We sell feed drives from a catalogue to builders of small machine tools and handling axes. We need an AC servo motor that drives a ball screw or toothed belt directly and runs from the drive cabinets our customers already have.

1. Quantity: 5,000 a year.
2. Output: 6.5 Nm continuous at standstill, 26 Nm peak, 4000 rpm in both directions, about 2.3 kW at full speed. The axes reverse all day, so keep rotor inertia low.
3. Power: 600 V DC link, block-shaped phase currents, at most 10 A continuous and 40 A peak. The screened cable is 4 x 1.5 mm².
4. Signals to the drive: rotor position as three switched signals 120 electrical degrees apart, on a 15 V supply; speed as a three-phase voltage with star point, 40 V at 4000 rpm; a thermistor for winding temperature. These leave by a 12-pin M23 connector.
5. Signals to the machine control: 2,500 lines a turn, 5 V, RS-422, through a 17-pin MIL-DTL-5015 size 20 connector.
6. Mounting: IM B5, flange FF115, with spigot 95 j6 x 3 and four 9 mm holes on a 115 mm circle. The M8 bolts go in from the motor's side.
7. Shaft end: 19 k6 x 40 mm, 6 x 6 mm key, M6 centre thread.
8. Shaft load: 640 N of belt pull at the middle of the shaft end, with 120 N axially. Bearing life is at least 15,000 hours (L10) at full speed, without regreasing.
9. Envelope: 450 mm long including the shaft, 130 mm wide and 185 mm high, connectors included.
10. Mass: 16 kg at most.
11. Environment: IP64, 40 °C still air, no fan.
12. Service: the line encoder can be changed without disturbing the shaft bearings.

The designer's answer:

**Torque within a 130 mm width**

The rating is 5.5 Nm at 4000 rpm (5.5 × 419 rad/s = 2.3 kW), 6.5 Nm at standstill and 26 Nm in bursts. A smaller motor with a 3:1 gear would have to turn at 12,000 rpm and would add backlash to an axis that reverses all day. I drive directly: the rotor shaft is the output.

Width sets the stator. A body near the 130 mm limit could hold a stack of 120 mm diameter. For equal torque it would be about 115 mm long, against 150 mm at 105 mm diameter. But inertia goes with diameter to the fourth power times length, and comes out 30 % higher. I take the slimmer stack in a body 115 mm square.

The rotor has six poles. With four, the yoke behind the slots would have to grow from 7.2 to about 10.8 mm, and the extra would come out of the slots. Six poles give 200 Hz at full speed, so the stator sheets are 0.5 mm M400-50A. The rotor's flux is steady, so its core can be 2 mm DC01 sheets.

There are 18 slots, one per pole and phase. Each of the 18 coils has 11 turns of 1.3 mm wire, six coils in series per phase, which makes 132 conductors. With two phases carrying current and 0.7 T in the gap, torque is 264 × 0.7 × 0.150 × 0.029 = 0.80 Nm/A. Standstill torque takes just over 8 A and the peak about 33 A. At 4000 rpm the winding generates 0.80 × 419 = 335 V, which leaves the 600 V link room to force current in.

I build each coil from four columns of 3, 3, 3 and 2 turns, side by side in the slot. That suits a wire former that shapes one row of turns at a time. The price is 54 links inside the coils, each joined and sleeved.

Three slots per pole means the leading edges of all six magnets would meet a slot mouth at once, and the motor would cog. I split the magnets into six rows of six tiles and turn each row 3.33° from the last, so the rows share one 20° slot pitch. A 15.5 g tile pulls outward with 0.0155 × 0.0275 × 419² = 75 N. Six of them put about 7 MPa into the 0.4 mm glass bandage, which is light work for it. Outside the bandage 0.6 mm of air remains.

**Getting heat out and torque back to the flange**

A phase has 66 turns of about 0.42 m, or 0.37 ohm cold. Two phases at 8.2 A lose about 50 W cold and 65 W at 100 °C, nearly all of it through the body. So the stack needs tight metal contact. I shrink an aluminium tube onto it with 0.18 mm of interference. At 80 K above room temperature the aluminium outgrows the steel by about 0.1 mm and 0.08 mm is left. Because that grip is reduced when hot, a 5 mm pin backs it up. It could carry the whole peak: 26 Nm / 0.048 m = 540 N, or 28 MPa in shear.

A die-cast tube 194 mm long would lose 3.4 mm a side to one degree of draft. An extrusion has no draft and brings the four tie-rod channels with it, so the tube is 6063-T6, sawn and bored. The two end shields have pockets, ribs and bosses, and at 5,000 a year they justify dies, so they are A380 castings with 0.6 mm of stock on the turned faces. Four M5 rods clamp the three together. Holding 26 Nm by friction at a radius of about 55 mm needs 26 / (0.15 × 0.055) = 3.2 kN, or 800 N a rod.

The flange holes lie inside the body's outline, so their bolts need room behind the flange. The front shield has a narrow neck, scooped out behind each hole. There are 26 mm between flange and rod tips. An M8 x 20 hexagon bolt, 25.3 mm overall, goes in straight; a longer one must be tilted.

**A belt pulling on the shaft**

The bearings' centres are 27 and 237 mm behind the flange face and the belt pulls 20 mm in front of it. The front bearing carries 640 × 257 / 210 = 783 N. The wave spring adds 100 N to the 120 N of thrust. A 6205 then sees 0.56 × 783 + 2.0 × 220 = 878 N. With a rating of 14.0 kN that gives 16,900 hours at 4000 rpm. A 6204 at 12.8 kN would give about 13,000 and fail.

I could seat the front bearing straight in the aluminium shield. But at 60 K of rise a 52 mm aluminium bore opens about 0.03 mm more than the ring, which could then creep. I put it in a steel cup, bonded and backed by a circlip, and four M4 screws from the flange side pull the cup against the shield's wall. The screws lie on a 54 mm circle, too small to clear a 52 mm ring, so the bearing sits behind their tips. That puts its centre 1 mm beyond the end of the shield's bore. The cup has a little play in that bore, and more when hot, so the screws must hold it by friction: 783 / 0.15 = 5.2 kN, or 1.3 kN each, which an M4 can give.

The rear 6204 floats, because shaft and housing grow differently.

The shaft is C45. At the root of the 19 mm end, bending is 640 × 20 / 673 = 19 MPa and torsion at peak is also 19 MPa, about 38 MPa combined. Trebled for the step and keyway, that is about 115 MPa, against some 250 MPa that C45 endures in reversed bending.

**Three kinds of feedback on one tail**

The drive wants analogue speed and switched position, and the control wants lines, so one sensor won't serve. Behind the rear bearing a clamped steel hub carries two six-pole magnet rings. One turns inside a nine-tooth wound stator for the speed voltage. The other faces a board with three Hall latches 40° apart, which is 120 electrical degrees. They sit 1.9 mm from the magnets. The board turns in arc slots to set the timing. This has to be done before the encoder's plate covers it.

The bought 58 mm encoder sits on an adapter plate, driven through a bellows coupling. A die-cast hood covers it and carries its connector upright.

**Leads and sealing**

Phase leads pass a window in the rear bearing wall and rise through a slot to M4 bolts in the terminal box. Sensor leads rise through a 14 mm hole to the M23 connector. Sealing is by a 24 mm FKM lip seal on the shaft, running at 5 m/s; O-rings at both tube joints, the plugs and the gland; copper washers under the face screws; and nitrile gaskets under box, plate and hood. The lid is too thin to squeeze solid rubber and gets closed-cell sponge.

At 600 V, IEC 60664-1 asks for 6.3 mm along bakelite, in a box that keeps dirt out, and for 5.5 mm of air against a 6 kV surge. Washers on neighbouring terminal bolts are only 5 mm apart, so 12 mm walls on the board stand between them. The board's fixing screws are earthed, and with their heads on top they would be 4 mm from the outer washers. I sink the heads flush behind a low rib, which makes it 6 mm through air and 8.9 mm along the board. A taller rib would foul the sensor leads. Underneath, the bolt heads are 5 mm from the box floor, so their pockets are filled with epoxy. The lugs' barrels come within about 4 mm of the lead slot's edge and wear shrink sleeve. The sensor leads pass within 2 mm of an end bolt's washers, and their own thin insulation isn't enough against 600 V, so inside the box they wear a glass-silicone sleeve rated for it.

**Assembly and service**

The wound stack drops into the heated tube from the front, against a shoulder, and is pinned. The rear shield follows with its rods. The rotor, already carrying bearings and front shield, is guided in from the front. The magnets pull sideways all the way, so this needs a fixture. Then come the sensors, encoder, hood and box. A key reaches the hub's screw through a plugged side port, and the coupling's screw through the sensor-lead hole under the box.

To change the encoder: lid off, the connector's four roof screws out and the connector pushed inside, hood off, lead disconnected, one coupling screw loosened and three clamps taken off. The front bearing is bonded, so it is replaced together with its cup.

**Check against the brief**

- Quantity: to be proved in production. Castings, stampings and extrusion suit 5,000 a year, but 54 coil links a motor come to 270,000 a year. Winding each coil from one wire would remove them and has to be tried before release.
- Torque and speed: 4000 rpm is met on calculation. The 26 Nm peak depends on saturation, and the continuous torque and power on winding temperature; both are to be tested.
- Rotor inertia: kept low by the slimmer stack, about 0.0013 kg m² by estimate.
- Power: the continuous current is met, about 8.2 A of the 10 allowed. The 33 A peak assumes no saturation and is to be tested. So is the insulation at 600 V. A passed test wouldn't stop current from tracking through dirt later, so the terminal box also keeps the distances of IEC 60664-1, on calculation: at least 6 mm of air and 8.9 mm along the board. The polyamide gland can't bond the cable's screen; a metal one must replace it.
- Position signals: to be tested. Thermistor: fitted, but its one bead feels one phase. Whether it trips when the other two carry standstill current is to be tested; if not, each phase needs a bead. The 40 V speed signal is an estimate to be tested.
- Encoder signals and connectors: met with bought units (2,500 lines, 5 V, RS-422; 17 and 12 pins).
- Flange and shaft end: met (spigot 95 x 3 mm, 9 mm holes on 115 mm; end 19 x 40 mm, 6 mm key, M6), with the bolt limit above.
- Shaft load and life: L10 is 16,900 hours against 15,000 at the spring's nominal 100 N, with a margin of only an eighth; when the belt pulls downward, the rotor's own weight takes over a quarter of that margin. A spring force of about 113 N takes the rest, so the life isn't shown until the spring's tolerance is fixed. Whether the grease in the sealed bearings lasts as long when hot is to be tested.
- Envelope: met, 409 x 117 x 165 mm over plate screws and connector, within 450 x 130 x 185.
- Mass: about 14 kg by estimate; to be tested by weighing.
- IP64, and temperature in 40 °C still air: to be tested. At full speed, iron loss at 200 Hz adds to the copper's heat and has to be worked out first.
- Encoder change: met.

design.py (build123d, millimetres) builds the pieces and their assembly, and ends with product, the parts list, where each made piece names the folder of its shop programs. Its other words: bodies: what moves as one, the first standing still; joins: how the copies of a body hold; joints: a tree, each at 0 in the pose drawn; flexible: thin and springy; cables: drawn only; order: each copy with the way it comes from, and how far; show: about six seconds of the product at work; stands: false if it is held, hung or bolted down; mounted: what a wall, door or bench holds; in_place: wound, tied or threaded where it sits; carries: the load of its use; yearly: how many are made in a year; spec: the ratings, loads, sizes and flows of such a product; drives: what moves each axis; tools: tool points with their payload. Part 1 of 2:

FILE: design.py
"""Six-pole permanent-magnet AC servo motor, 6.5 Nm, 4000 rpm, with tachogenerator, Hall board and built-on encoder."""
import math
from functools import cache

from build123d import *


# Pieces on the motor's axis are built along +Z, drive end first, +Y up. Stations (_X) count from the flange face.
BODY, BODY_R = 115, 15
AXIS_Z = BODY / 2
STOCK = 0.6  # machining stock on the die castings
PLAY = 0.08  # comes off each register and pilot
PRESS, KEY_FIT, FLOAT_FIT = 0.04, 0.03, 0.02  # rotor core, keyway P9, floating bearing G6
SHRINK_FIT, RING_FIT = 0.18, 0.09  # aluminium shrunk on steel, tight when hot too: the tube on the stator, a balancing ring on the shaft
LEAD = 0.5  # lead-in chamfers
GASKET, SQUEEZED = 1, 0.8  # flat gaskets, free and fitted
FOAM, FOAM_SQUEEZED = 1.5, 1  # under the lid, which is too thin to squeeze solid rubber
PLUG_CORD, GLAND_CORD, CORD_FITTED = 1, 1.5, 0.8  # O-rings under the plugs and the gland, and the share of the cord that is left
CLEAR = {2: 2.4, 2.5: 2.9, 3: 3.4, 4: 4.5, 5: 5.5}
PITCH = {2: 0.4, 2.5: 0.45, 3: 0.5, 4: 0.7, 5: 0.8, 6: 1, 10: 1, 16: 1.5, 25: 1.5}
NUT, WASHER_T, LOCK_T, SEALING_T = {4: (7, 3.2), 5: (8, 4.7)}, 0.8, 0.5, 1
# Blind threads: drilled depth, tapped depth
SHIELD_TAP, SPACER_TAP, LID_TAP, M23_TAP, RATING_TAP, END_TAP, HUB_TAP = (13, 11), (9.5, 7.5), (10, 8), (11, 9.8), (6.5, 4.5), (21, 16), (15.5, 13.5)

# Front shield: flange IEC 60072 FF115 (IM B5), spigot 95 j6
FLANGE, FLANGE_T, FLANGE_CORNER_D = 103, 8, 137
FLANGE_DRAFT = 2  # of its back, along the die's slides
SPIGOT_D, SPIGOT_H, MOUNT_PCD, MOUNT_D = 95, 3, 115, 9
RECESS_D, RECESS_Z, FRONT_WALL = 88.5, 7, 4
NOSE_D, NOSE_BORE = 41, 26
RIBS, RIB_W, RIB_Z = 8, 2.6, 0.4
RETAINER_PCD, FACE_BOSS_D, FACE_BOSS_Z, FACE_SEAT_D, FACE_SEAT_Z = 54, 13.5, 3, 9, 6.5
NECK = [(FLANGE_T, 14, 41), (35, 17, 44.5), (37.5, 17.5, 48), (40, 17.5, 48.2)]  # z, half of the flat land, radius at the scoop
PLATE_Z, FRONT_L = NECK[-1][0], 46
GUSSET_W, GUSSET_Z = 3.6, 11
SEAL = (24, 35, 7)  # DIN 3760
SEAL_X = 3
FRONT_BEARING, FRONT_BEARING_X = (25, 52, 15), 19.5  # 6205, locating; it sits in the retainer, behind the tips of the face screws
RING_FACE = 3.5  # width of an outer ring's face
RETAINER_X, RETAINER_D, RETAINER_BORE, RETAINER_L, RETAINER_TAP = RECESS_Z + FRONT_WALL, 62, 46, 31, (6.7, 5.6)  # a steel cup
RETAINER_FIT, BOND_GAP = 0.02, 0.02  # the cup in the shield, g6, and the outer ring in the cup
BORE_CLIP_T, BORE_GROOVE_W, BORE_GROOVE_D = 2, 2.15, 55  # DIN 472
FRONT_HUB_D, FRONT_HUB_Z = RETAINER_D + 6, 26

# Housing tube
TUBE_X, TUBE_L = FRONT_L, 194
TUBE_RAW_BORE = 103.5
REGISTER_D, REGISTER_L, REGISTER_BORE = 106, 7, 98
O_RING, O_GROOVE_D, O_GROOVE_W, O_GROOVE_AT = (103, 1.5), 103.6, 2, 3.5
TIE_PITCH, TIE_VOID_D, TIE_X, TIE_L = 92, 12, 34, 215
RATING_PLATE, RATING_X, RATING_Z, RATING_PITCH = (72, 26, 0.5), 84.5, 23.5, 63

# Stator: 18 slots, two-layer lap winding; at 0.7 T, 6.5 Nm takes 540 ampere-turns a phase
STACK_X, STACK_L, STACK_TURN = 69, 150, 27  # clocked so that the three phase ends lie under the box
SHEET, ROTOR_SHEET = 0.5, 2  # the stators' flux changes at 200 Hz, the rotor's is steady
SHEET_STEEL = "electrical steel M400-50A"
PIN_D, PIN_L, PIN_Y, PIN_Z = 5, 14, 43.2, 20.5  # under the rating plate; secures the stack in the tube
PIN_HOLE, PIN_PLAY, PIN_SHEETS = 4.97, 0.2, 12
STATOR_D, STATOR_BORE, SLOTS, POLES = 105, 60, 18, 6
SLOT_MOUTH, SLOT_SHOULDER, SLOT_CENTRE, SLOT_R = 2.4, 31, 41, 4.4
LINER_T, LINER_OVER, WEDGE_T, WEDGE_W = 0.25, 2, 1, 4.8
WIRE_D, WIRE_PITCH, LAYER_PITCH, PHASE_GAP = 1.3, 1.35, 1.75, 1.2
COIL_STRAIGHT, COIL_STAGGER, COIL_SLANT, COIL_KNUCKLE, COIL_TAIL = 4.6, 1, 15.5, 16.5, 23
COIL_LAYERS = [0, 5, 1, 4, 2, 3]  # the wire's places in the slots, from the bore outward, in the order of winding
COIL_COLUMNS = {"Left coil": (-1.5, 3), "Middle left coil": (-0.5, 3), "Middle right coil": (0.5, 3), "Right coil": (1.5, 2)}  # place from the slot's middle, turns
THERMISTOR_D, THERMISTOR_L, THERMISTOR_R, THERMISTOR_SLOT = 2, 10, 44.12, 3  # at the bottom of the top slot, against the wires

# Rotor: 0.6 of air outside the bandage
CORE_D, CORE_BORE, CORE_HOLE_D, CORE_HOLE_PCD = 52, 30, 7, 41
MAGNET_T, MAGNET_ARC, MAGNET_ROWS = 3, 52, 6
MAGNET_SKEW = 360 / SLOTS / MAGNET_ROWS  # from row to row: the rows share one slot pitch, against cogging
MAGNET_L = STACK_L / MAGNET_ROWS
BANDAGE_T = 0.4
BALANCE_D, BALANCE_BORE, BALANCE_T = CORE_D + 2 * MAGNET_T, CORE_BORE + PRESS - RING_FIT, 5

# Shaft: end DIN 748 19 k6 x 40, key DIN 6885 A 6 x 6 x 32, centre DIN 332 DS M6
END_D, END_L = 19, 40
KEY_W, KEY_L, KEYWAY_DEPTH, KEY_TURN = 6, 32, 3.5, -45
KEYWAY = (KEY_L + 0.2, KEY_W - KEY_FIT)
END_CENTRE_D, STUB_CENTRE_D = 9.6, 3
COLLAR_D, COLLAR_L, SHOULDER_D, REAR_SHOULDER_D = 34, 3, 31, 26
REAR_BEARING, REAR_BEARING_X = (20, 47, 14), 230  # 6204, floating
CLIP_T, CLIP_GROOVE_W, CLIP_GROOVE = 1.2, 1.3, {25: 23.9, 20: 19}  # DIN 471
SEAL_LAND_L = SEAL_X + SEAL[2] + 0.5
HUB_X, HUB_L, HUB_BORE = 251, 33, 12
STUB_D, STUB_END_X = 8, 295

# Rear shield
REAR_X, REAR_L = TUBE_X + TUBE_L, 63
REAR_DRAFT = 0.7
REAR_ROOM, REAR_DISH_D, REAR_RIM_Z, REAR_WALL_Z, REAR_FLOOR_Z = 103.2, 92.4, 3.5, 6.5, 10  # the bearing wall is dished round the winding
REAR_HUB_D, REAR_HUB_Z, REAR_BORE = 55, -10.5, 32
WINDOW, WINDOW_Y = (34, 12), 37.5  # winding leads pass the bearing wall here
BOX_SEAT, BOX_SEAT_Z = 56.5, 6
PORT_X, PORT_DROP, PORT_SEAT_D, PORT_SEAT = 256.5, 9, 15, 55.5  # a key reaches the sensor hub's clamp screw through this port
PILOT_D, PILOT_L, REAR_SCREW_PITCH = 107, 3.5, 97

# Tachogenerator and rotor position sensor
HUB_STEPS = [(34, 15), (30, 29), (24, HUB_L)]  # diameter, up to z
HUB_SLIT, HUB_RELIEF_Y, HUB_RELIEF_Z, HUB_RELIEF_W, HUB_SCREW_SEAT = 2.5, 8, 11, 1.5, 5
HUB_POCKET_D, HUB_POCKET_L, HUB_POCKET_R, HUB_POCKET_TURNS = 8, 10, 11.5, (46, 98)  # balance the slit and the screw's seat, and let the collar close
TACHO_X, TACHO_L, TACHO_D, TACHO_BORE, TACHO_PCD = 267, 8, 84, 40, 76
TACHO_TEETH, TOOTH_W, TOOTH_TIP, TOOTH_ROOT = 9, 9, 21.5, 31.5  # the teeth stay unsaturated, for a flat top to the voltage
TACHO_WIRE, TACHO_PITCH, TACHO_LAYERS, TACHO_TURNS = 0.2, 0.22, 3, 43  # turns a layer: 129 on a tooth give 40 V a phase at 4000 rpm
TACHO_COIL_BORE, TACHO_TAIL, TACHO_PLAY = math.hypot(TOOTH_W, TACHO_L), 3, 0.2  # the coil lies on the tooth's corners
TACHO_RING, POSITION_RING = (38.6, 10), (44, 4)
SPACER_L, STUD_L = 12, 20
BOARD_X, BOARD_D, BOARD_BORE, BOARD_T, BOARD_SLOT_ARC = TACHO_X + TACHO_L + SPACER_L, 88, 26, 1.6, 16
HALL_R, HALL_PITCH = 18, 240 / POLES
HEADER_AT, HEADER_H = (33, 0), 8  # on the board
COUPLING_X, COUPLING_D, COUPLING_L, COUPLING_SCREW = 287, 19, 22, (6.5, 3.5)

# Adapter plate, encoder and hood
ADAPTER_X, ADAPTER_T, EAR_Z = REAR_X + REAR_L + SQUEEZED, 10.2, 4.2
ADAPTER_WALL, ADAPTER_DISH_D, ADAPTER_CORNER = 5, 88, 26
HOOD_TOP, HOOD_BEVEL = 93, 15.5
ENCODER_X, ENCODER_D, ENCODER_L, ENCODER_PILOT, ENCODER_RIM, CLAMP_PCD = ADAPTER_X + ADAPTER_T, 58, 42, 50, 3, 66  # synchro flange 58
OUTLET_Z, OUTLET_TURN, OUTLET_L, CLAMP_H = 27, 40, 6, 5
HOOD_X, HOOD_L, HOOD_UPPER_L, HOOD_STEP = ENCODER_X + SQUEEZED, 54.5, 49, 48
HOOD_WALL, HOOD_DRAFT, HOOD_LIP = 3.2, 1.2, 5
NOTCH_X, NOTCH_Y, NOTCH_BEVEL = 40, -32, 12
HOOD_SCREW = (30, 86)
MS_X, MS_THREAD_D, MS_FLANGE, MS_PITCH = 340, 31.75, 38, 29.4  # MIL-DTL-5015 shell 20
MS_HOLE, MS_FLANGE_T, MS_L, MS_BACK = 32.2, 3, 19.1, 12

# Terminal box: built upright, about the middle of its foot
BOX_X, BOX_Z = 277.5, BOX_SEAT + SQUEEZED
BOX_L, BOX_W, BOX_H, BOX_R, BOX_TAPER, BOX_WALL = 60, 80, 37.5, 4, 4.5, 3.2
PAD_PROUD, FRONT_PAD, SIDE_PAD = 0.5, (66, 72), (20, 26)  # pads: width at foot and rim
ENTRY_Z, ENTRY_DEPTH, GLAND_Y, GLAND_HEX, SIGNAL_Y = 19.5, 11, 12.5, 5, -21
M23_FLANGE, M23_PITCH, M23_HOLE = 26, 19.8, 20  # M23 flange receptacle
M23_FLANGE_T, M23_L, M23_BACK = 2, 21, 7
BOX_SCREW_PITCH, LID_SCREW_PITCH = (28, 48), (51, 71)
POWER_SLOT, POWER_SLOT_X = (36, 10), -12
SENSOR_HOLE_D, SENSOR_HOLE = 14, (COUPLING_X + COUPLING_SCREW[1] - BOX_X, -COUPLING_SCREW[0])  # also the key's way to the coupling
EARTH_AT, EARTH_H = (14, 12), 11
TERMINAL_X, TERMINAL_Z, TERMINAL_BOARD, TERMINAL_PITCH, TERMINAL_FIX = -1, 7, (14, 64, 7), 14, 52
HEAD_POCKET, BARRIER_H, LUG_T, LUG_REACH, LUG_DROP = 4, 12, 0.8, 11, 7
LID_Z, LID_T, LID_SEAT = BOX_Z + BOX_H + FOAM_SQUEEZED, 4.5, 2.5

FOOT = (Align.CENTER, Align.CENTER, Align.MIN)
HEAD = (Align.CENTER, Align.CENTER, Align.MAX)


def polar(r, angle, z=0):
    return Vector(r * math.cos(math.radians(angle)), r * math.sin(math.radians(angle)), z)


def outline(points, plane=Plane.XY, radius=0):
    with BuildSketch(plane) as sketch:
        with BuildLine():
            Polyline(*points, close=True)
        make_face()
        if radius:
            fillet(sketch.vertices(), radius)
    return sketch.sketch


def turned(*points):
    """Half section (radius, z), to revolve about Z."""
    return outline(points, Plane.XZ)


def band(bore, outside, z0, z1):
    return turned((bore / 2, z0), (outside / 2, z0), (outside / 2, z1), (bore / 2, z1))


def tapped(d, drilled, thread):
    """A blind tapped hole that goes down from z = 0, with the tap drill's point."""
    core = (d - PITCH[d]) / 2
    with BuildPart() as hole:
        revolve(turned((0, 0), (d / 2, 0), (d / 2, -thread), (core, -thread), (core, -drilled), (0, -drilled - 0.6 * core)), Axis.Z)
    return hole.part


def register_cut(z, way):
    """What the lathe takes off round a shield's register: joint face at z, O-ring groove, lead-in."""
    r, root, far = (REGISTER_D - PLAY) / 2, O_GROOVE_D / 2, REGISTER_L + 2
    near_side, far_side = O_GROOVE_AT - O_GROOVE_W / 2, O_GROOVE_AT + O_GROOVE_W / 2
    points = [(BODY, 0), (r, 0), (r, near_side), (root, near_side), (root, far_side), (r, far_side), (r, REGISTER_L - LEAD),
              (r - LEAD, REGISTER_L), (REGISTER_BORE / 2 - 1, REGISTER_L), (REGISTER_BORE / 2 - 1, far), (BODY, far)]
    return turned(*[(a, z + way * b) for a, b in points])


def neck_section(z, half, land, scoop):
    """Four flat lands, with a scoop between them behind each flange hole."""
    with BuildSketch(Plane.XY.offset(z)) as sketch:
        with BuildLine():
            for turn in range(0, 360, 90):
                a, b, c = (Vector(p).rotate(Axis.Z, turn) for p in ((half, -land), (half, land), (land, half)))
                Line(a, b)
                ThreePointArc(b, polar(scoop, turn + 45), c)
        make_face()
    return sketch.sketch


def edges_at(builder, z, within=1000, beyond=0):
    """The edges that lie in the plane z, between two radii."""
    flat = [e for e in builder.edges() if all(abs((e @ t).Z - z) < 1e-4 for t in (0, 0.5, 1))]
    return [e for e in flat if beyond < math.hypot((e @ 0.5).X, (e @ 0.5).Y) < within]


@cache
def front_shield_casting():
    half, floor, back = FLANGE / 2, RECESS_Z + FRONT_WALL, FRONT_L + STOCK
    front, tip = -SPIGOT_H - STOCK, back + REGISTER_L
    with BuildPart() as shield:
        loft([neck_section(z, half, land, scoop) for z, land, scoop in NECK], ruled=True)
        with BuildSketch(Plane.XY.offset(PLATE_Z)):
            RectangleRounded(BODY, BODY, BODY_R)
        extrude(amount=back - PLATE_Z)
        fillet(edges_at(shield, PLATE_Z, within=half + 2), 1.5)
        with BuildPart():
            rim, slope = FLANGE_CORNER_D / 2 + STOCK, math.tan(math.radians(FLANGE_DRAFT))
            revolve(turned((0, -STOCK), (rim, -STOCK), *[(r, FLANGE_T + (MOUNT_PCD / 2 - r) * slope) for r in (rim, 0)]), Axis.Z)
            Box(FLANGE, FLANGE, FRONT_L, mode=Mode.INTERSECT)
        fillet([shield.edges().sort_by_distance(polar(NECK[0][2], turn, FLANGE_T))[0] for turn in range(45, 360, 90)], 1.5)
        with BuildPart(mode=Mode.PRIVATE) as gusset:
            extrude(outline([(half - 1, GUSSET_Z), (half, GUSSET_Z), (BODY / 2, PLATE_Z), (half - 1, PLATE_Z)], Plane.XZ), amount=GUSSET_W, both=True)
            extrude(outline([(half - 1, -GUSSET_W / 2 - 0.3), (BODY / 2, -GUSSET_W / 2), (BODY / 2, GUSSET_W / 2), (half - 1, GUSSET_W / 2 + 0.3)]), amount=PLATE_Z, mode=Mode.INTERSECT)
        with PolarLocations(0, 4):
            add(gusset.part)
        # spigot, and the recess inside it round the nose
        revolve(turned((0, front), (SPIGOT_D / 2 + STOCK - 0.1, front), (SPIGOT_D / 2 + STOCK + 0.1, 0), (0, 0)), Axis.Z)
        revolve(turned((0, front), (RECESS_D / 2, front), (RECESS_D / 2 - 0.6, RECESS_Z), (NOSE_D / 2 + 0.4, RECESS_Z), (NOSE_D / 2, 0), (0, 0)), Axis.Z, mode=Mode.SUBTRACT)
        with BuildSketch(Plane.XY.offset(RIB_Z)):
            with PolarLocations((RECESS_D + NOSE_D) / 4, RIBS, 180 / RIBS):
                Rectangle((RECESS_D - NOSE_D) / 2 + 2, RIB_W)
        extrude(amount=RECESS_Z - RIB_Z + 0.5, taper=-3)
        with Locations((0, 0, FACE_BOSS_Z)), PolarLocations(RETAINER_PCD / 2, 4):
            Cone(FACE_BOSS_D / 2, FACE_BOSS_D / 2 + 0.3, RECESS_Z - FACE_BOSS_Z + 0.5, align=FOOT)
        fillet(edges_at(shield, RECESS_Z, within=RECESS_D / 2), 0.8)
        # register, the room in the neck, and the bearing hub in it
        revolve(turned((REGISTER_BORE / 2, back), (REGISTER_D / 2 + STOCK + 0.15, back), (REGISTER_D / 2 + STOCK - 0.15, tip), (REGISTER_BORE / 2 + 0.4, tip)), Axis.Z)
        loft([neck_section(floor, half - 5.2, 11, 37), neck_section(back, half - 4.2, 12, 41.5)], mode=Mode.SUBTRACT)
        revolve(turned((0, PLATE_Z + 3.5), (REGISTER_BORE / 2 - 1.5, PLATE_Z + 3.5), (REGISTER_BORE / 2, back), (0, back)), Axis.Z, mode=Mode.SUBTRACT)
        with Locations((0, 0, floor)):
            Cone(FRONT_HUB_D / 2 + 0.7, FRONT_HUB_D / 2, FRONT_HUB_Z + STOCK - floor, align=FOOT)
        fillet(edges_at(shield, floor, within=half - 3), 1)
        with BuildPart(mode=Mode.PRIVATE) as pins:  # cored leads of a face screw's seat and hole
            sunk = FACE_SEAT_Z - STOCK
            revolve(turned((0, FACE_BOSS_Z), (4.1, FACE_BOSS_Z), (3.9, sunk), (2.05, sunk), (1.75, sunk + 3), (0, sunk + 3)), Axis.Z)
        with PolarLocations(RETAINER_PCD / 2, 4):
            add(pins.part, mode=Mode.SUBTRACT)
        nose, seal, seat = (d / 2 - STOCK for d in (NOSE_BORE, SEAL[1], RETAINER_D))
        revolve(turned((0, 0), (nose - 0.1, 0), (nose + 0.1, SEAL_X + STOCK), (seal - 0.2, SEAL_X + STOCK), (seal + 0.3, RETAINER_X + STOCK),
                       (seat - 0.2, RETAINER_X + STOCK), (seat + 0.3, FRONT_HUB_Z + STOCK), (0, FRONT_HUB_Z + STOCK)), Axis.Z, mode=Mode.SUBTRACT)
    return shield.part


FRONT_BORE = [(FRONT_HUB_D / 2 + 1, FRONT_HUB_Z), (RETAINER_D / 2 + LEAD, FRONT_HUB_Z), (RETAINER_D / 2, FRONT_HUB_Z - LEAD), (RETAINER_D / 2, RETAINER_X),
              (SEAL[1] / 2 + LEAD, RETAINER_X), (SEAL[1] / 2, SEAL_X + SEAL[2]), (SEAL[1] / 2, SEAL_X), (NOSE_BORE / 2, SEAL_X), (NOSE_BORE / 2, -1)]


def make_front_shield():
    with BuildPart() as shield:
        add(front_shield_casting())
        spigot, corner = SPIGOT_D / 2, FLANGE_CORNER_D / 2
        revolve(turned((spigot - 5, -SPIGOT_H - 2), (spigot - 5, -SPIGOT_H), (spigot - LEAD, -SPIGOT_H), (spigot, LEAD - SPIGOT_H), (spigot, 0), (corner, 0),
                       (corner, FLANGE_T + 1), (BODY, FLANGE_T + 1), (BODY, -SPIGOT_H - 2)), Axis.Z, mode=Mode.SUBTRACT)
        revolve(register_cut(FRONT_L, 1), Axis.Z, mode=Mode.SUBTRACT)
        revolve(turned(*FRONT_BORE, (0, -1), (0, FRONT_HUB_Z + 2), (FRONT_BORE[0][0], FRONT_HUB_Z + 2)), Axis.Z, mode=Mode.SUBTRACT)
        with PolarLocations(MOUNT_PCD / 2, 4, 45):
            Cylinder(MOUNT_D / 2, FLANGE_T + 1, align=FOOT, mode=Mode.SUBTRACT)
        with Locations((0, 0, PLATE_Z)), GridLocations(TIE_PITCH, TIE_PITCH, 2, 2):
            Cylinder(CLEAR[5] / 2, FRONT_L - PLATE_Z, align=FOOT, mode=Mode.SUBTRACT)
        with PolarLocations(RETAINER_PCD / 2, 4):
            Cylinder(CLEAR[4] / 2, RETAINER_X, align=FOOT, mode=Mode.SUBTRACT)
            Cylinder(FACE_SEAT_D / 2, FACE_SEAT_Z, align=FOOT, mode=Mode.SUBTRACT)
    return shield.part


def tube_section():
    with BuildSketch() as sketch:
        RectangleRounded(BODY, BODY, BODY_R)
        Circle(TUBE_RAW_BORE / 2, mode=Mode.SUBTRACT)
        with GridLocations(TIE_PITCH, TIE_PITCH, 2, 2):
            Circle(TIE_VOID_D / 2, mode=Mode.SUBTRACT)  # tie rod channels
    return sketch.sketch


TUBE_MOUTH = [(REGISTER_D / 2 + LEAD, 0), (REGISTER_D / 2, 1.4), (REGISTER_D / 2, REGISTER_L + 1)]
TUBE_FRONT = [*TUBE_MOUTH, (STATOR_D / 2, REGISTER_L + 3)]
STACK_STOP = REAR_X - STACK_X - STACK_L  # the stack stops on a shoulder, this far from the tube's rear end
TUBE_REAR = [*TUBE_MOUTH, (STATOR_D / 2 - 0.5, REGISTER_L + 3), (STATOR_D / 2 - 0.5, STACK_STOP - 1.5), (STATOR_D / 2, STACK_STOP)]


def make_housing():
    with BuildPart() as tube:
        extrude(tube_section(), amount=TUBE_L)
        revolve(turned((0, 0), *TUBE_FRONT, *[(r, TUBE_L - z) for r, z in TUBE_REAR[::-1]], (0, TUBE_L)), Axis.Z, mode=Mode.SUBTRACT)
        with Locations(Location((-BODY / 2, RATING_Z, RATING_X - TUBE_X), (0, -90, 0))), GridLocations(RATING_PITCH, 1, 2, 1):
            add(tapped(2, *RATING_TAP), mode=Mode.SUBTRACT)
        with Locations(Location((-PIN_Y, PIN_Z, RATING_X - TUBE_X), (0, -90, 0))):
            Cylinder(PIN_HOLE / 2, PIN_L + 1, align=FOOT, mode=Mode.SUBTRACT)
    return tube.part


@cache
def rear_shield_casting():
    front, back, tip = -STOCK, REAR_L + STOCK, -REGISTER_L - STOCK
    depth, seat_z, dish = back - REAR_RIM_Z, TACHO_X - REAR_X, REAR_DISH_D / 2
    with BuildPart() as room:  # for the sensors; round it stand bosses for the adapter's screws, the tie rods, the box and the tachogenerator
        with BuildSketch(Plane.XY.offset(REAR_RIM_Z)):
            RectangleRounded(REAR_ROOM, REAR_ROOM, 8)
        with BuildSketch(Plane.XY.offset(back)):
            RectangleRounded(REAR_ROOM + 2.6, REAR_ROOM + 2.6, 10.5)
        loft()
        with Locations((0, 0, REAR_RIM_Z)):
            with GridLocations(REAR_SCREW_PITCH, REAR_SCREW_PITCH, 2, 2):
                Cone(4.5, 3.8, depth, align=FOOT, mode=Mode.SUBTRACT)
            fillet([e for e in room.edges(Select.NEW) if e.length > depth / 2], 0.6)
            with Locations((0, REAR_ROOM / 2 + 1)), GridLocations(BOX_SCREW_PITCH[1], 1, 2, 1):
                Cone(5.1, 4, depth, align=FOOT, mode=Mode.SUBTRACT)
            Cone(dish + 3.2, dish + 2.7, REAR_FLOOR_Z - REAR_RIM_Z, align=FOOT, mode=Mode.SUBTRACT)
            with GridLocations(TIE_PITCH, TIE_PITCH, 2, 2):
                Cone(4.7, 4.2, 12.5, align=FOOT, mode=Mode.SUBTRACT)
            with PolarLocations(TACHO_PCD / 2, 4, 45):
                Cone(4.5, 3.6, seat_z + STOCK - REAR_RIM_Z, align=FOOT, mode=Mode.SUBTRACT)
        with BuildSketch(Plane.XY.offset(REAR_RIM_Z)):
            with PolarLocations(TACHO_D / 2 - 1.6, 4, 45):
                Rectangle(27, 4.2, align=(Align.MIN, Align.CENTER))
        extrude(amount=seat_z + TACHO_L - REAR_RIM_Z, taper=1.6, mode=Mode.SUBTRACT)
    with BuildPart() as shield:
        with BuildSketch(Plane.XY.offset(front)):
            RectangleRounded(BODY, BODY, BODY_R)
        extrude(amount=back - front, taper=REAR_DRAFT)
        add(room.part, mode=Mode.SUBTRACT)
        with Locations((0, 0, front)), GridLocations(TIE_PITCH, TIE_PITCH, 2, 2):
            Cone(2, 1.4, 11.5, align=FOOT, mode=Mode.SUBTRACT)
        # register, winding room and bearing hub
        hub, seat, mouth = REAR_HUB_D / 2, REAR_BEARING[1] / 2 - STOCK, REAR_HUB_Z - STOCK
        revolve(turned((0, front), (REGISTER_D / 2 + STOCK + 0.15, front), (REGISTER_D / 2 + STOCK - 0.15, tip), (0, tip)), Axis.Z)
        revolve(turned((0, tip), (REGISTER_BORE / 2 + 0.4, tip), (REGISTER_BORE / 2, front), (dish + 0.2, REAR_RIM_Z - 1), (dish, REAR_WALL_Z), (0, REAR_WALL_Z)), Axis.Z, mode=Mode.SUBTRACT)
        revolve(turned((0, mouth), (hub, mouth), (hub + 0.7, REAR_WALL_Z), (0, REAR_WALL_Z)), Axis.Z)
        fillet(edges_at(shield, REAR_WALL_Z), 1.2)
        revolve(turned((0, mouth), (seat + 0.3, mouth), (seat - 0.2, REAR_WALL_Z - STOCK), (REAR_BORE / 2 + 0.3, REAR_WALL_Z - STOCK),
                       (REAR_BORE / 2, REAR_FLOOR_Z), (0, REAR_FLOOR_Z)), Axis.Z, mode=Mode.SUBTRACT)
        with BuildSketch(Plane.XY.offset(REAR_WALL_Z)):
            with Locations((0, WINDOW_Y)):
                SlotOverall(*WINDOW)
        extrude(amount=REAR_FLOOR_Z - REAR_WALL_Z, taper=5, mode=Mode.SUBTRACT)
    return shield.part


def make_rear_shield():
    seat, pilot, tacho, seat_z = (REAR_BEARING[1] + FLOAT_FIT) / 2, PILOT_D / 2, TACHO_D / 2, TACHO_X - REAR_X
    with BuildPart() as shield:
        add(rear_shield_casting())
        revolve(register_cut(0, -1), Axis.Z, mode=Mode.SUBTRACT)
        revolve(turned((0, REAR_HUB_Z - 2), (REAR_HUB_D / 2 + 1, REAR_HUB_Z - 2), (REAR_HUB_D / 2 + 1, REAR_HUB_Z), (seat + LEAD, REAR_HUB_Z),
                       (seat, REAR_HUB_Z + LEAD), (seat, REAR_WALL_Z), (0, REAR_WALL_Z)), Axis.Z, mode=Mode.SUBTRACT)
        revolve(turned((0, seat_z), (tacho, seat_z), (tacho, seat_z + TACHO_L - LEAD), (tacho + 2 * LEAD, seat_z + TACHO_L + LEAD), (tacho + 2 * LEAD, REAR_L - PILOT_L),
                       (pilot, REAR_L - PILOT_L), (pilot, REAR_L - LEAD), (pilot + LEAD, REAR_L), (BODY, REAR_L), (BODY, REAR_L + 2), (0, REAR_L + 2)), Axis.Z, mode=Mode.SUBTRACT)
        with Locations(Rot(180, 0, 0)), GridLocations(TIE_PITCH, TIE_PITCH, 2, 2):
            add(tapped(5, *SHIELD_TAP), mode=Mode.SUBTRACT)
        with Locations((0, 0, REAR_L)), GridLocations(REAR_SCREW_PITCH, REAR_SCREW_PITCH, 2, 2):
            add(tapped(4, *SHIELD_TAP), mode=Mode.SUBTRACT)
        with Locations((0, 0, seat_z)), PolarLocations(TACHO_PCD / 2, 4, 45):
            add(tapped(3, *SPACER_TAP), mode=Mode.SUBTRACT)
        # seat of the terminal box, with the two lead openings
        with Locations((0, BOX_SEAT, BOX_SEAT_Z)):
            Box(BODY, 5, REAR_L, align=(Align.CENTER, Align.MIN, Align.MIN), mode=Mode.SUBTRACT)
        with BuildSketch(Plane((0, BOX_SEAT, BOX_X - REAR_X), x_dir=(0, 0, 1), z_dir=(0, 1, 0))):
            add(lead_openings())
            with GridLocations(*BOX_SCREW_PITCH, 2, 2):
                Circle(2)
        extrude(amount=-11, mode=Mode.SUBTRACT)
        with Locations(Location((-PORT_SEAT, -PORT_DROP, PORT_X - REAR_X), (0, -90, 0))):
            Cylinder(PORT_SEAT_D / 2, 3, align=FOOT, mode=Mode.SUBTRACT)
            Cylinder(5, 6, align=HEAD, mode=Mode.SUBTRACT)
    return shield.part


def lead_openings(lip=0):
    with BuildSketch() as sketch:
        with Locations((POWER_SLOT_X, 0)):
            SlotOverall(*[size - 2 * lip for size in POWER_SLOT], rotation=90)
        with Locations(SENSOR_HOLE):
            Circle(SENSOR_HOLE_D / 2 - lip)
    return sketch.sketch


def rear_outline():
    """Adapter plate and hood lip: the body's section with a raised, bevelled top."""
    half = BODY / 2
    side = [(half, -half), (half, HOOD_TOP - HOOD_BEVEL), (half - HOOD_BEVEL, HOOD_TOP)]
    with BuildSketch() as sketch:
        add(outline(side + [(-x, y) for x, y in side[::-1]]))
        fillet([v for v in sketch.vertices() if v.Y > 0], 2)
        fillet(sketch.vertices().group_by(Axis.Y)[0], BODY_R)
    return sketch.sketch


def hood_section(z, wall=0):
    """The hood at z, or with a wall the room in it; the lower corners are notched for the screws."""
    less = wall + z * math.tan(math.radians(HOOD_DRAFT))
    half, mitre = BODY / 2, less * math.tan(math.radians(22.5))
    side = [(NOTCH_X - NOTCH_BEVEL - mitre, less - half), (NOTCH_X - less, NOTCH_BEVEL - half + mitre), (NOTCH_X - less, NOTCH_Y + less),
            (half - less, NOTCH_Y + less), (half - less, HOOD_TOP - HOOD_BEVEL - mitre), (half - HOOD_BEVEL - mitre, HOOD_TOP - less)]
    return outline(side + [(-x, y) for x, y in side[::-1]], Plane.XY.offset(z), 2)


LOWER_SCREWS = [(side * REAR_SCREW_PITCH / 2, -REAR_SCREW_PITCH / 2) for side in (-1, 1)]
UPPER_SCREWS = [(x, -y) for x, y in LOWER_SCREWS]
HOOD_SCREWS = [(side * HOOD_SCREW[0], HOOD_SCREW[1]) for side in (-1, 1)]
MS_SEAT = Pos(0, HOOD_TOP, 0) * Rot(HOOD_DRAFT, 0, 0) * Pos(0, 0, MS_X - HOOD_X) * Rot(-90, 0, 0)  # on the hood's roof


@cache
def adapter_casting():
    pilot, dish, floor, back = PILOT_D / 2 + STOCK, ADAPTER_DISH_D / 2, ADAPTER_T - ADAPTER_WALL, ADAPTER_T + STOCK
    with BuildPart() as room:  # cored out from behind, round the encoder's seat
        with BuildSketch(Plane.XY.offset(back)) as pocket:
            Rectangle(BODY - 2 * ADAPTER_WALL, BODY - 2 * ADAPTER_WALL)
            with GridLocations(BODY, BODY, 2, 2):
                Rectangle(ADAPTER_CORNER, ADAPTER_CORNER, mode=Mode.SUBTRACT)
            fillet(pocket.vertices(), 3.5)
        extrude(amount=EAR_Z - back, taper=4)
        with Locations((0, 0, EAR_Z)):
            Cone(dish + 4, dish + 3.5, back - EAR_Z, align=FOOT, mode=Mode.SUBTRACT)
        fillet(edges_at(room, EAR_Z), 1)
    with BuildPart() as plate:
        extrude(Pos(0, 0, back) * rear_outline(), amount=EAR_Z - back, taper=2)
        with BuildSketch(Plane.XY.offset(back)):
            RectangleRounded(BODY, BODY, BODY_R)
        extrude(amount=-back - STOCK, taper=2)
        revolve(turned((0, 0), (pilot + 0.1, 0), (pilot - 0.1, -PILOT_L), (0, -PILOT_L)), Axis.Z)
        revolve(turned((0, -PILOT_L), (pilot - 3.4, -PILOT_L), (pilot - 3.8, 0), (dish, 0), (dish - 0.5, floor), (ENCODER_PILOT / 2 - STOCK + 0.2, floor),
                       (ENCODER_PILOT / 2 - STOCK - 0.2, back), (0, back)), Axis.Z, mode=Mode.SUBTRACT)
        fillet(edges_at(plate, floor, beyond=ENCODER_D / 2) + edges_at(plate, 0, within=pilot - 1, beyond=dish + 1), 1.2)
        add(room.part, mode=Mode.SUBTRACT)
        with Locations((0, 0, -STOCK)), Locations(*LOWER_SCREWS, *UPPER_SCREWS):
            Cone(2.05, 1.45, back + STOCK, align=FOOT, mode=Mode.SUBTRACT)
    return plate.part


def make_adapter_plate():
    pilot, bore = (PILOT_D - PLAY) / 2, ENCODER_PILOT / 2
    with BuildPart() as plate:
        add(adapter_casting())
        revolve(turned((BODY, 0), (pilot, 0), (pilot, LEAD - PILOT_L), (pilot - LEAD, -PILOT_L), (BODY, -PILOT_L)), Axis.Z, mode=Mode.SUBTRACT)
        revolve(turned((0, 0), (bore, 0), (bore, ADAPTER_T - LEAD), (bore + LEAD, ADAPTER_T), (BODY, ADAPTER_T), (BODY, ADAPTER_T + 2), (0, ADAPTER_T + 2)), Axis.Z, mode=Mode.SUBTRACT)
        with BuildSketch():
            with Locations(*LOWER_SCREWS, *UPPER_SCREWS):
                Circle(CLEAR[4] / 2)
            with Locations(*HOOD_SCREWS):
                Circle(2)
            with PolarLocations(CLAMP_PCD / 2, 3, 90):
                Circle(1.5)
        extrude(amount=ADAPTER_T, mode=Mode.SUBTRACT)
    return plate.part


@cache
def hood_casting():
    def step(wall):
        return outline([(HOOD_STEP + 0.5 - wall, HOOD_UPPER_L - wall), (BODY, HOOD_UPPER_L - wall), (BODY, HOOD_L + 1 - wall), (HOOD_STEP - 0.5 - wall, HOOD_L + 1 - wall)], Plane.YZ)

    with BuildPart() as room:
        loft([hood_section(z, HOOD_WALL) for z in (-STOCK, HOOD_L - HOOD_WALL)])
        extrude(step(HOOD_WALL), amount=BODY, both=True, mode=Mode.SUBTRACT)
        with Locations((0, 0, -STOCK)), Locations(*HOOD_SCREWS):
            Cone(6.2, 7, HOOD_L, align=FOOT, mode=Mode.SUBTRACT)  # columns round the long screws
        fillet(edges_at(room, HOOD_L - HOOD_WALL) + edges_at(room, HOOD_UPPER_L - HOOD_WALL), 1)
    with BuildPart() as hood:
        loft([hood_section(z) for z in (-STOCK, HOOD_L)])
        extrude(step(0), amount=BODY, both=True, mode=Mode.SUBTRACT)
        with BuildSketch(Plane.XY.offset(-STOCK)):
            RectangleRounded(BODY - 0.2, BODY - 0.2, BODY_R)
        extrude(amount=HOOD_LIP + STOCK, taper=2)
        add(room.part, mode=Mode.SUBTRACT)
        with Locations((0, 0, -STOCK)), Locations(*HOOD_SCREWS):
            Cone(4, 2.5, HOOD_UPPER_L + STOCK, align=FOOT, mode=Mode.SUBTRACT)
    return hood.part


def make_encoder_hood():
    with BuildPart() as hood:
        add(hood_casting())
        split(bisect_by=Plane.XY)
        with Locations(*LOWER_SCREWS):
            Cylinder(CLEAR[4] / 2, HOOD_LIP, align=FOOT, mode=Mode.SUBTRACT)
        with BuildSketch(Plane(MS_SEAT)):
            Circle(MS_HOLE / 2)
            with GridLocations(MS_PITCH, MS_PITCH, 2, 2):
                Circle(CLEAR[3] / 2)
        extrude(amount=HOOD_WALL + 1, both=True, mode=Mode.SUBTRACT)
    return hood.part


def box_section(z, wall=0):
    less = wall + BOX_TAPER * (1 - z / BOX_H)
    with BuildSketch(Plane.XY.offset(z)) as sketch:
        RectangleRounded(BOX_L - 2 * less, BOX_W - 2 * less, BOX_R)
    return sketch.sketch


def pad_section(z, x0, x1, width):
    return outline([(x0, -width / 2), (x1, -width / 2), (x1, width / 2), (x0, width / 2)], Plane.XY.offset(z))


FRONT_PAD_X, SIDE_PAD_Y = -BOX_L / 2 - PAD_PROUD, BOX_W / 2 + PAD_PROUD


@cache
def box_casting():
    ends, lean = (-STOCK, BOX_H + STOCK), (0.25, 0.85)  # the pads' stock grows toward the rim, as their draft
    with BuildPart() as room:
        loft([box_section(z, BOX_WALL) for z in (BOX_WALL, ends[1])])
        loft([pad_section(BOX_WALL, FRONT_PAD_X + 5.6, 0, FRONT_PAD[0] - 4), pad_section(ends[1], FRONT_PAD_X + 4.6, 0, FRONT_PAD[1] - 8)])
        with GridLocations(LID_SCREW_PITCH[0] + 1, LID_SCREW_PITCH[1] + 1, 2, 2):
            Cone(5.9, 4.9, ends[1], align=FOOT, mode=Mode.SUBTRACT)
        with Locations((TERMINAL_X, 0)), GridLocations(1, TERMINAL_FIX, 1, 2):
            Cone(4.9, 4.5, TERMINAL_Z, align=FOOT, mode=Mode.SUBTRACT)
        with Locations(EARTH_AT):
            Cone(5.2, 4.6, EARTH_H, align=FOOT, mode=Mode.SUBTRACT)
        fillet(edges_at(room, BOX_WALL), 0.8)
    with BuildPart() as box:
        loft([box_section(z) for z in ends])
        loft([pad_section(z, FRONT_PAD_X - more, 0, width) for z, more, width in zip(ends, lean, FRONT_PAD)])
        loft([pad_section(z, -width / 2, width / 2, 2 * (SIDE_PAD_Y + more)) for z, more, width in zip(ends, lean, SIDE_PAD)])
        add(room.part, mode=Mode.SUBTRACT)
        extrude(Pos(0, 0, BOX_WALL) * lead_openings(), amount=-BOX_WALL - STOCK, taper=4, mode=Mode.SUBTRACT)
    return box.part


def on_front_pad(y):
    return Location((FRONT_PAD_X, y, ENTRY_Z), (0, -90, 0))


def on_side_pad(side):
    return Location((0, side * SIDE_PAD_Y, ENTRY_Z), (-90 * side, 0, 0))


def make_terminal_box():
    with BuildPart() as box:
        add(box_casting())
        Box(-2 * FRONT_PAD_X, 2 * SIDE_PAD_Y, BOX_H, align=FOOT, mode=Mode.INTERSECT)
        for place, d in ((on_front_pad(GLAND_Y), 25), (on_front_pad(SIGNAL_Y), M23_HOLE), (on_side_pad(-1), 16), (on_side_pad(1), 16)):
            with Locations(place):
                Cylinder(d / 2, ENTRY_DEPTH, align=HEAD, mode=Mode.SUBTRACT)
        with Locations(on_front_pad(SIGNAL_Y)), GridLocations(M23_PITCH, M23_PITCH, 2, 2):
            add(tapped(2.5, *M23_TAP), mode=Mode.SUBTRACT)
        with Locations((0, 0, BOX_H)), GridLocations(*LID_SCREW_PITCH, 2, 2):
            add(tapped(4, *LID_TAP), mode=Mode.SUBTRACT)
        with BuildSketch():
            with GridLocations(*BOX_SCREW_PITCH, 2, 2):
                Circle(CLEAR[4] / 2)
            with Locations(EARTH_AT, (TERMINAL_X, -TERMINAL_FIX / 2), (TERMINAL_X, TERMINAL_FIX / 2)):
                Circle(2)
        extrude(amount=EARTH_H, mode=Mode.SUBTRACT)
    return box.part


def make_box_lid():
    with BuildPart() as lid:
        with BuildSketch():
            RectangleRounded(BOX_L, BOX_W, BOX_R)
        extrude(amount=LID_T, taper=4)
        fillet(edges_at(lid, LID_T), 1.2)
        with BuildSketch(Plane.XY.offset(LID_T)):
            with GridLocations(BOX_L, BOX_W, 2, 2):
                RectangleRounded(19, 19, 4.5)
        extrude(amount=LID_SEAT - LID_T, taper=6, mode=Mode.SUBTRACT)
        with BuildSketch() as pocket:
            Rectangle(BOX_L - 9, BOX_W - 9)
            with GridLocations(BOX_L, BOX_W, 2, 2):
                Rectangle(24, 24, mode=Mode.SUBTRACT)
            fillet(pocket.vertices(), 2.5)
        extrude(amount=LID_T - LID_SEAT, taper=10, mode=Mode.SUBTRACT)
        fillet(edges_at(lid, LID_T - LID_SEAT), 0.8)
        with GridLocations(*LID_SCREW_PITCH, 2, 2):
            Cone(CLEAR[4] / 2 + 0.25, CLEAR[4] / 2, LID_SEAT, align=FOOT, mode=Mode.SUBTRACT)
    return lid.part


def make_lid_gasket():
    with BuildPart() as gasket:
        with BuildSketch() as opening:
            Rectangle(BOX_L - 8, BOX_W - 8)
            with GridLocations(BOX_L, BOX_W, 2, 2):
                Rectangle(20, 20, mode=Mode.SUBTRACT)
            fillet(opening.vertices(), 2)
            with GridLocations(*LID_SCREW_PITCH, 2, 2):
                Circle(2.1)
        window = extrude(amount=FOAM, mode=Mode.PRIVATE)
        with BuildSketch():
            RectangleRounded(BOX_L, BOX_W, BOX_R)
        extrude(amount=FOAM)
        add(window, mode=Mode.SUBTRACT)
    return gasket.part


def make_box_gasket():
    with BuildPart() as gasket:
        with BuildSketch():
            add(box_section(0))
            add(lead_openings(lip=0.8), mode=Mode.SUBTRACT)  # the lip keeps the leads off the metal edges
            with GridLocations(*BOX_SCREW_PITCH, 2, 2):
                Circle(CLEAR[4] / 2, mode=Mode.SUBTRACT)
        extrude(amount=GASKET)
    return gasket.part


def make_adapter_gasket():
    with BuildPart() as gasket:
        with BuildSketch():
            RectangleRounded(BODY - 1.4, BODY - 1.4, BODY_R - 0.7)
            Circle(PILOT_D / 2 + 0.1, mode=Mode.SUBTRACT)
            with Locations(*LOWER_SCREWS, *UPPER_SCREWS):
                Circle(CLEAR[4] / 2, mode=Mode.SUBTRACT)
        extrude(amount=GASKET)
    return gasket.part


def make_hood_gasket():
    with BuildSketch() as opening:
        add(hood_section(0, HOOD_WALL + 0.5))
        with Locations(*HOOD_SCREWS):
            Circle(6.8, mode=Mode.SUBTRACT)
    with BuildPart() as gasket:
        with BuildSketch():
            add(rear_outline())
            add(opening.sketch, mode=Mode.SUBTRACT)
            with Locations(*LOWER_SCREWS, *HOOD_SCREWS):
                Circle(CLEAR[4] / 2, mode=Mode.SUBTRACT)
        extrude(amount=GASKET)
    return gasket.part


def make_rating_plate():
    with BuildPart() as plate:
        with BuildSketch():
            RectangleRounded(*RATING_PLATE[:2], 1)
            with GridLocations(RATING_PITCH, 1, 2, 1):
                Circle(CLEAR[2] / 2, mode=Mode.SUBTRACT)
        extrude(amount=RATING_PLATE[2])
    return plate.part


def make_terminal_board():
    width, length, height = TERMINAL_BOARD
    with BuildPart() as board:
        with BuildSketch():
            RectangleRounded(width, length, 3)
        extrude(amount=height, taper=1.5)
        # walls between the bolts, and low creepage ribs at the ends, where the sensor leads cross
        for pitch, rib, draft in ((TERMINAL_PITCH, BARRIER_H, 1), (3 * TERMINAL_PITCH, 2.5, 3)):
            with BuildSketch(Plane.XY.offset(height)):
                with GridLocations(1, pitch, 1, 2):
                    RectangleRounded(width - 1, 1.6, 0.6)
            extrude(amount=rib, taper=draft)
        with BuildSketch():
            with GridLocations(1, TERMINAL_PITCH, 1, 3):
                RegularPolygon(3.65, 6, major_radius=False)
        extrude(amount=HEAD_POCKET, taper=1, mode=Mode.SUBTRACT)  # keep the bolts from turning; filled flush with epoxy over the heads
        with Locations(*[(0, y) for y in (-TERMINAL_FIX / 2, -TERMINAL_PITCH, 0, TERMINAL_PITCH, TERMINAL_FIX / 2)]):
            Cone(2.3, 2.15, height, align=FOOT, mode=Mode.SUBTRACT)
        with Locations((0, 0, height)), GridLocations(1, TERMINAL_FIX, 1, 2):
            Cone(3.7, 3.85, HEAD_POCKET, align=HEAD, mode=Mode.SUBTRACT)  # sinks the fixing screws' heads, which are earthed
    return board.part


# diameter, from, to
SHAFT_STEPS = [
    (END_D, -END_L, 0),
    (SEAL[0], 0, SEAL_LAND_L),
    (FRONT_BEARING[0] + 0.01, SEAL_LAND_L, FRONT_BEARING_X + FRONT_BEARING[2]),  # k5
    (SHOULDER_D, FRONT_BEARING_X + FRONT_BEARING[2], STACK_X - BALANCE_T - COLLAR_L),
    (COLLAR_D, STACK_X - BALANCE_T - COLLAR_L, STACK_X - BALANCE_T),
    (CORE_BORE + PRESS, STACK_X - BALANCE_T, STACK_X + STACK_L + BALANCE_T + 1),
    (REAR_SHOULDER_D, STACK_X + STACK_L + BALANCE_T + 1, REAR_BEARING_X),
    (REAR_BEARING[0] + 0.01, REAR_BEARING_X, HUB_X),  # k5
    (HUB_BORE - 0.01, HUB_X, HUB_X + HUB_L),
    (STUB_D - 0.01, HUB_X + HUB_L, STUB_END_X),
]
SHAFT_GROOVES = [(CLIP_GROOVE[25], FRONT_BEARING_X - CLIP_GROOVE_W), (CLIP_GROOVE[20], REAR_BEARING_X + REAR_BEARING[2])]


def make_shaft():
    contour = []
    for k, (d, z0, z1) in enumerate(SHAFT_STEPS):  # each step has its lead-in on the side away from the collar
        contour += [(d / 2 - LEAD, z0), (d / 2, z0 + LEAD)] if k <= 4 else [(d / 2, z0)]
        contour += [(d / 2, z1 - LEAD), (d / 2 - LEAD, z1)] if k > 4 else [(d / 2, z1)]
    with BuildPart() as shaft:
        revolve(turned((0, -END_L), *contour, (0, STUB_END_X)), Axis.Z)
        for d, z in SHAFT_GROOVES:
            revolve(band(d, d + 3, z, z + CLIP_GROOVE_W), Axis.Z, mode=Mode.SUBTRACT)
        with Locations(Location((0, 0, -END_L), (180, 0, 0))):
            add(tapped(6, *END_TAP), mode=Mode.SUBTRACT)
        for z, way, d in ((-END_L, 1, END_CENTRE_D), (STUB_END_X, -1, STUB_CENTRE_D)):
            revolve(turned((0, z), (d / 2, z), (0, z + way * d / 2 * math.tan(math.radians(60)))), Axis.Z, mode=Mode.SUBTRACT)
        with BuildSketch(Plane.YZ.offset(END_D / 2 - KEYWAY_DEPTH)):
            with Locations((0, -END_L / 2)):
                SlotOverall(*KEYWAY, rotation=90)
        extrude(amount=KEY_W, mode=Mode.SUBTRACT)
    return shaft.part


def make_key():
    with BuildPart() as key:
        with BuildSketch(Plane.YZ):
            SlotOverall(KEY_L, KEY_W, rotation=90)
        extrude(amount=KEY_W)
        chamfer(key.edges().group_by(Axis.X)[0] + key.edges().group_by(Axis.X)[-1], 0.3)
    return key.part


def slot_section(less=0):
    """A round-bottomed slot between two parallel-sided teeth, along +X."""
    r, lean = SLOT_R - less, 180 / SLOTS
    touch = Vector(SLOT_CENTRE, 0) + polar(r, 90 + lean)
    half = touch.Y - (touch.X - SLOT_SHOULDER) * math.tan(math.radians(lean))
    with BuildSketch() as sketch:
        with BuildLine():
            Polyline(touch, (SLOT_SHOULDER, half), (SLOT_SHOULDER, -half), (touch.X, -touch.Y))
            ThreePointArc((touch.X, -touch.Y), (SLOT_CENTRE + r, 0), touch)
        make_face()
    return sketch.sketch


def stator_slot():
    with BuildSketch() as sketch:
        add(slot_section())
        with Locations((STATOR_BORE / 2, 0)):
            Rectangle(3, SLOT_MOUTH)
    return sketch.sketch


def make_stator_lamination():  # coated with insulating bonding varnish
    with BuildPart() as sheet:
        with BuildSketch():
            Circle((STATOR_D + SHRINK_FIT) / 2)  # the tube is shrunk on
            Circle(STATOR_BORE / 2, mode=Mode.SUBTRACT)
            with PolarLocations(0, SLOTS):
                add(stator_slot(), mode=Mode.SUBTRACT)
        extrude(amount=SHEET)
    return sheet.part


def pin_notch():
    with BuildSketch(Plane.XY.rotated((0, 0, -STACK_TURN))) as sketch:
        with Locations((PIN_PLAY - PIN_Y, PIN_Z)):
            RectangleRounded(9, PIN_D + PIN_PLAY, 0.3, align=(Align.MAX, Align.CENTER))
    return sketch.sketch


def make_notched_lamination():  # these sheets form the pin's pocket
    with BuildPart() as sheet:
        add(make_stator_lamination())
        extrude(pin_notch(), amount=SHEET, mode=Mode.SUBTRACT)
    return sheet.part


def make_slot_liner():
    with BuildPart() as liner:
        with BuildSketch():
            add(slot_section())
            add(slot_section(LINER_T), mode=Mode.SUBTRACT)
        extrude(amount=STACK_L + 2 * LINER_OVER)
    return liner.part


def make_slot_wedge():
    with BuildPart() as wedge:
        Box(WEDGE_T, WEDGE_W, STACK_L + 2 * LINER_OVER, align=FOOT)
    return wedge.part


def coil_leg(layer, column, rear, tail=None):
    """The corners of one wire from the slot to the knuckle. A tail leaves the slant that share early, between two knuckles."""
    side = 1 if layer >= len(COIL_LAYERS) / 2 else -1
    r, slot = SLOT_SHOULDER + WEDGE_T + WIRE_D / 2 + layer * LAYER_PITCH + PHASE_GAP * (side > 0), side * 180 / POLES
    start = polar(r, slot, COIL_STRAIGHT + side * column * COIL_STAGGER) + polar(column * WIRE_PITCH, slot + 90)
    slant = polar(r, column * 360 / SLOTS / len(COIL_COLUMNS), COIL_SLANT)
    slant += (start - slant) * (tail or 0)
    top = Vector(slant.X, slant.Y, COIL_KNUCKLE if tail is None else COIL_TAIL)
    return [Vector(p.X, p.Y, STACK_L + p.Z if rear else -p.Z) for p in (start, slant, top)]


def coil_wires(piece):
    """One column of a diamond coil that spans one pole: the corners of each of its wires, from knuckle to knuckle."""
    column, turns = COIL_COLUMNS[piece]
    tails = [0, *[None] * (2 * turns - 2), 1 / 11]
    wires = [coil_leg(layer, column, True, tail)[::-1] + coil_leg(layer, column, False) for layer, tail in zip(COIL_LAYERS, tails)]
    return [wire[::-1] if k % 2 else wire for k, wire in enumerate(wires)]


def diamond_coil(piece):
    wires = coil_wires(piece)
    with BuildPart() as coil:
        with BuildLine():
            for wire, onward in zip(wires, [*wires[1:], None]):
                FilletPolyline(*wire, radius=WIRE_D)
                if onward:
                    TangentArc(wire[-1], onward[0], tangent=wire[-1] - wire[-2])
        with BuildSketch(Plane(wires[0][0])):
            Circle(WIRE_D / 2)
        sweep()
    return coil.part


def make_left_coil():  # enamelled wire, class F
    return diamond_coil("Left coil")


def make_middle_left_coil():
    return diamond_coil("Middle left coil")


def make_middle_right_coil():
    return diamond_coil("Middle right coil")


def make_right_coil():
    return diamond_coil("Right coil")

def make_rotor_lamination():
    with BuildPart() as sheet:
        with BuildSketch():
            Circle(CORE_D / 2)
            Circle(CORE_BORE / 2, mode=Mode.SUBTRACT)
            with PolarLocations(CORE_HOLE_PCD / 2, POLES):
                Circle(CORE_HOLE_D / 2, mode=Mode.SUBTRACT)  # less inertia, under each pole's middle
        extrude(amount=ROTOR_SHEET)
    return sheet.part


def make_magnet():
    with BuildPart() as tile:
        revolve(band(CORE_D + 0.06, BALANCE_D, 0, MAGNET_L), Axis.Z, MAGNET_ARC)
    return tile.part


def make_ring(bore, outside, length):
    with BuildPart() as ring:
        revolve(band(bore, outside, 0, length), Axis.Z)
    return ring.part


def make_balancing_ring():
    with BuildPart() as ring:
        revolve(band(BALANCE_BORE, BALANCE_D, 0, BALANCE_T), Axis.Z)
        chamfer(ring.edges().filter_by(GeomType.CIRCLE), LEAD)
    return ring.part


CUP_R, CUP_SEAT_R, CUP_FLOOR = (RETAINER_D - RETAINER_FIT) / 2, (FRONT_BEARING[1] + BOND_GAP) / 2, FRONT_BEARING_X - RETAINER_X
CUP_GROOVE_Z = CUP_FLOOR + FRONT_BEARING[2]


def make_bearing_retainer():  # its floor touches the outer ring only
    bore = RETAINER_BORE / 2
    with BuildPart() as cup:
        revolve(turned((bore, 0), (CUP_R - LEAD, 0), (CUP_R, LEAD), (CUP_R, RETAINER_L - LEAD), (CUP_R - LEAD, RETAINER_L), (CUP_SEAT_R + LEAD, RETAINER_L),
                       (CUP_SEAT_R, RETAINER_L - LEAD), (CUP_SEAT_R, CUP_FLOOR), (bore, CUP_FLOOR)), Axis.Z)
        revolve(band(RETAINER_BORE, BORE_GROOVE_D, CUP_GROOVE_Z, CUP_GROOVE_Z + BORE_GROOVE_W), Axis.Z, mode=Mode.SUBTRACT)
        with Locations(Rot(180, 0, 0)), PolarLocations(RETAINER_PCD / 2, 4):
            add(tapped(4, *RETAINER_TAP), mode=Mode.SUBTRACT)
    return cup.part


def hub_contour():
    points, start = [], 0
    for d, end in HUB_STEPS:
        points += [(d / 2, start), (d / 2, end - LEAD), (d / 2 - LEAD, end)]
        start = end
    return points


HUB_SCREW = Location((-HUB_SCREW_SEAT, -PORT_DROP, PORT_X - HUB_X), (0, -90, 0))


def make_sensor_hub():
    bore, collar = HUB_BORE / 2, HUB_STEPS[0][0]
    with BuildPart() as hub:
        revolve(turned((bore, LEAD), (bore + LEAD, 0), *hub_contour(), (bore, HUB_L)), Axis.Z)
        Box(HUB_SLIT, collar, HUB_RELIEF_Z, align=(Align.CENTER, Align.MAX, Align.MIN), mode=Mode.SUBTRACT)
        with Locations((0, HUB_RELIEF_Y, HUB_RELIEF_Z)):
            Box(collar + 2, collar, HUB_RELIEF_W, align=(Align.CENTER, Align.MAX, Align.MIN), mode=Mode.SUBTRACT)
        with Locations(*[polar(HUB_POCKET_R, turn) for turn in HUB_POCKET_TURNS]):
            Cylinder(HUB_POCKET_D / 2, HUB_POCKET_L, align=FOOT, mode=Mode.SUBTRACT)
        with Locations(HUB_SCREW):
            Cylinder(4, collar, align=FOOT, mode=Mode.SUBTRACT)
            Cylinder(CLEAR[4] / 2, HUB_SCREW_SEAT, align=HEAD, mode=Mode.SUBTRACT)
            add(tapped(4, *HUB_TAP), mode=Mode.SUBTRACT)
    return hub.part


def tacho_slot():
    """The slot between the teeth at minus and plus half a pitch."""
    half = 180 / TACHO_TEETH
    tip, root = (Vector(r, -TOOTH_W / 2).rotate(Axis.Z, half) for r in (TOOTH_TIP, TOOTH_ROOT))
    side = [(TACHO_BORE / 2 - 1, SLOT_MOUTH / 2), (tip.X, SLOT_MOUTH / 2), (tip.X, tip.Y), (root.X, root.Y)]
    return outline([(x, -y) for x, y in side] + [(TOOTH_ROOT / math.cos(math.radians(half)), 0)] + side[::-1])


def make_tacho_lamination():  # of the stator's sheet
    with BuildPart() as sheet:
        with BuildSketch():
            Circle((TACHO_D - TACHO_PLAY) / 2)
            Circle(TACHO_BORE / 2, mode=Mode.SUBTRACT)
            with PolarLocations(0, TACHO_TEETH, 90 + 180 / TACHO_TEETH):
                add(tacho_slot(), mode=Mode.SUBTRACT)
            with PolarLocations(TACHO_PCD / 2, 4, 45):
                Circle(CLEAR[3] / 2, mode=Mode.SUBTRACT)
        extrude(amount=SHEET)
    return sheet.part


def tacho_coil_ends():
    """The coil sits on the tooth on +X, against the yoke. Its tails end behind the stack: the start on the first layer, the finish on the last."""
    inner, z = (TACHO_COIL_BORE + TACHO_WIRE) / 2, TACHO_L / 2 + TACHO_TAIL
    return [Vector(TOOTH_ROOT - (TACHO_TURNS + 1) * TACHO_PITCH, inner, z), Vector(TOOTH_ROOT - TACHO_PITCH / 2, -inner - (TACHO_LAYERS - 1) * TACHO_PITCH, z)]


def make_tacho_coil():
    ends = tacho_coil_ends()
    with BuildPart() as coil:
        with BuildSketch(Plane.YZ.offset(TOOTH_ROOT)):
            Circle(TACHO_COIL_BORE / 2 + TACHO_LAYERS * TACHO_PITCH)
            Circle(TACHO_COIL_BORE / 2, mode=Mode.SUBTRACT)
        extrude(amount=ends[0].X - TOOTH_ROOT)
        with Locations(*ends):
            Cylinder(TACHO_WIRE / 2, ends[0].Z, align=HEAD)
    return coil.part


def make_hall_board():
    with BuildPart() as board:
        with BuildSketch():
            Circle(BOARD_D / 2)
            Circle(BOARD_BORE / 2, mode=Mode.SUBTRACT)
            for turn in range(45, 360, 90):  # the board turns in these to set the timing
                SlotArc(Edge.make_three_point_arc(*[polar(TACHO_PCD / 2, turn + k * BOARD_SLOT_ARC / 2) for k in (-1, 0, 1)]), CLEAR[3], mode=Mode.SUBTRACT)
        extrude(amount=BOARD_T)
    return board.part


# Bought parts

def shank(d, length):
    return turned((0, 0), (d / 2, 0), (d / 2, 0.6 * PITCH[d] - length), (d / 2 - 0.6 * PITCH[d], -length), (0, -length))


def head_groove(d, cord):
    """The O-ring groove under a plug's or a gland's head."""
    return band(d, d + 2.5 * cord, 0, CORD_FITTED * cord)


@cache
def make_cap_screw(d, length):
    head, key = {3: (5.5, 2.5), 4: (7, 3)}[d]
    with BuildPart() as screw:
        Cylinder(head / 2, d, align=FOOT)
        chamfer(edges_at(screw, d), d / 10)
        revolve(shank(d, length), Axis.Z)
        with BuildSketch(Plane.XY.offset(d)):
            RegularPolygon(key / 2, 6, major_radius=False)
        extrude(amount=-0.55 * d, mode=Mode.SUBTRACT)
    return screw.part
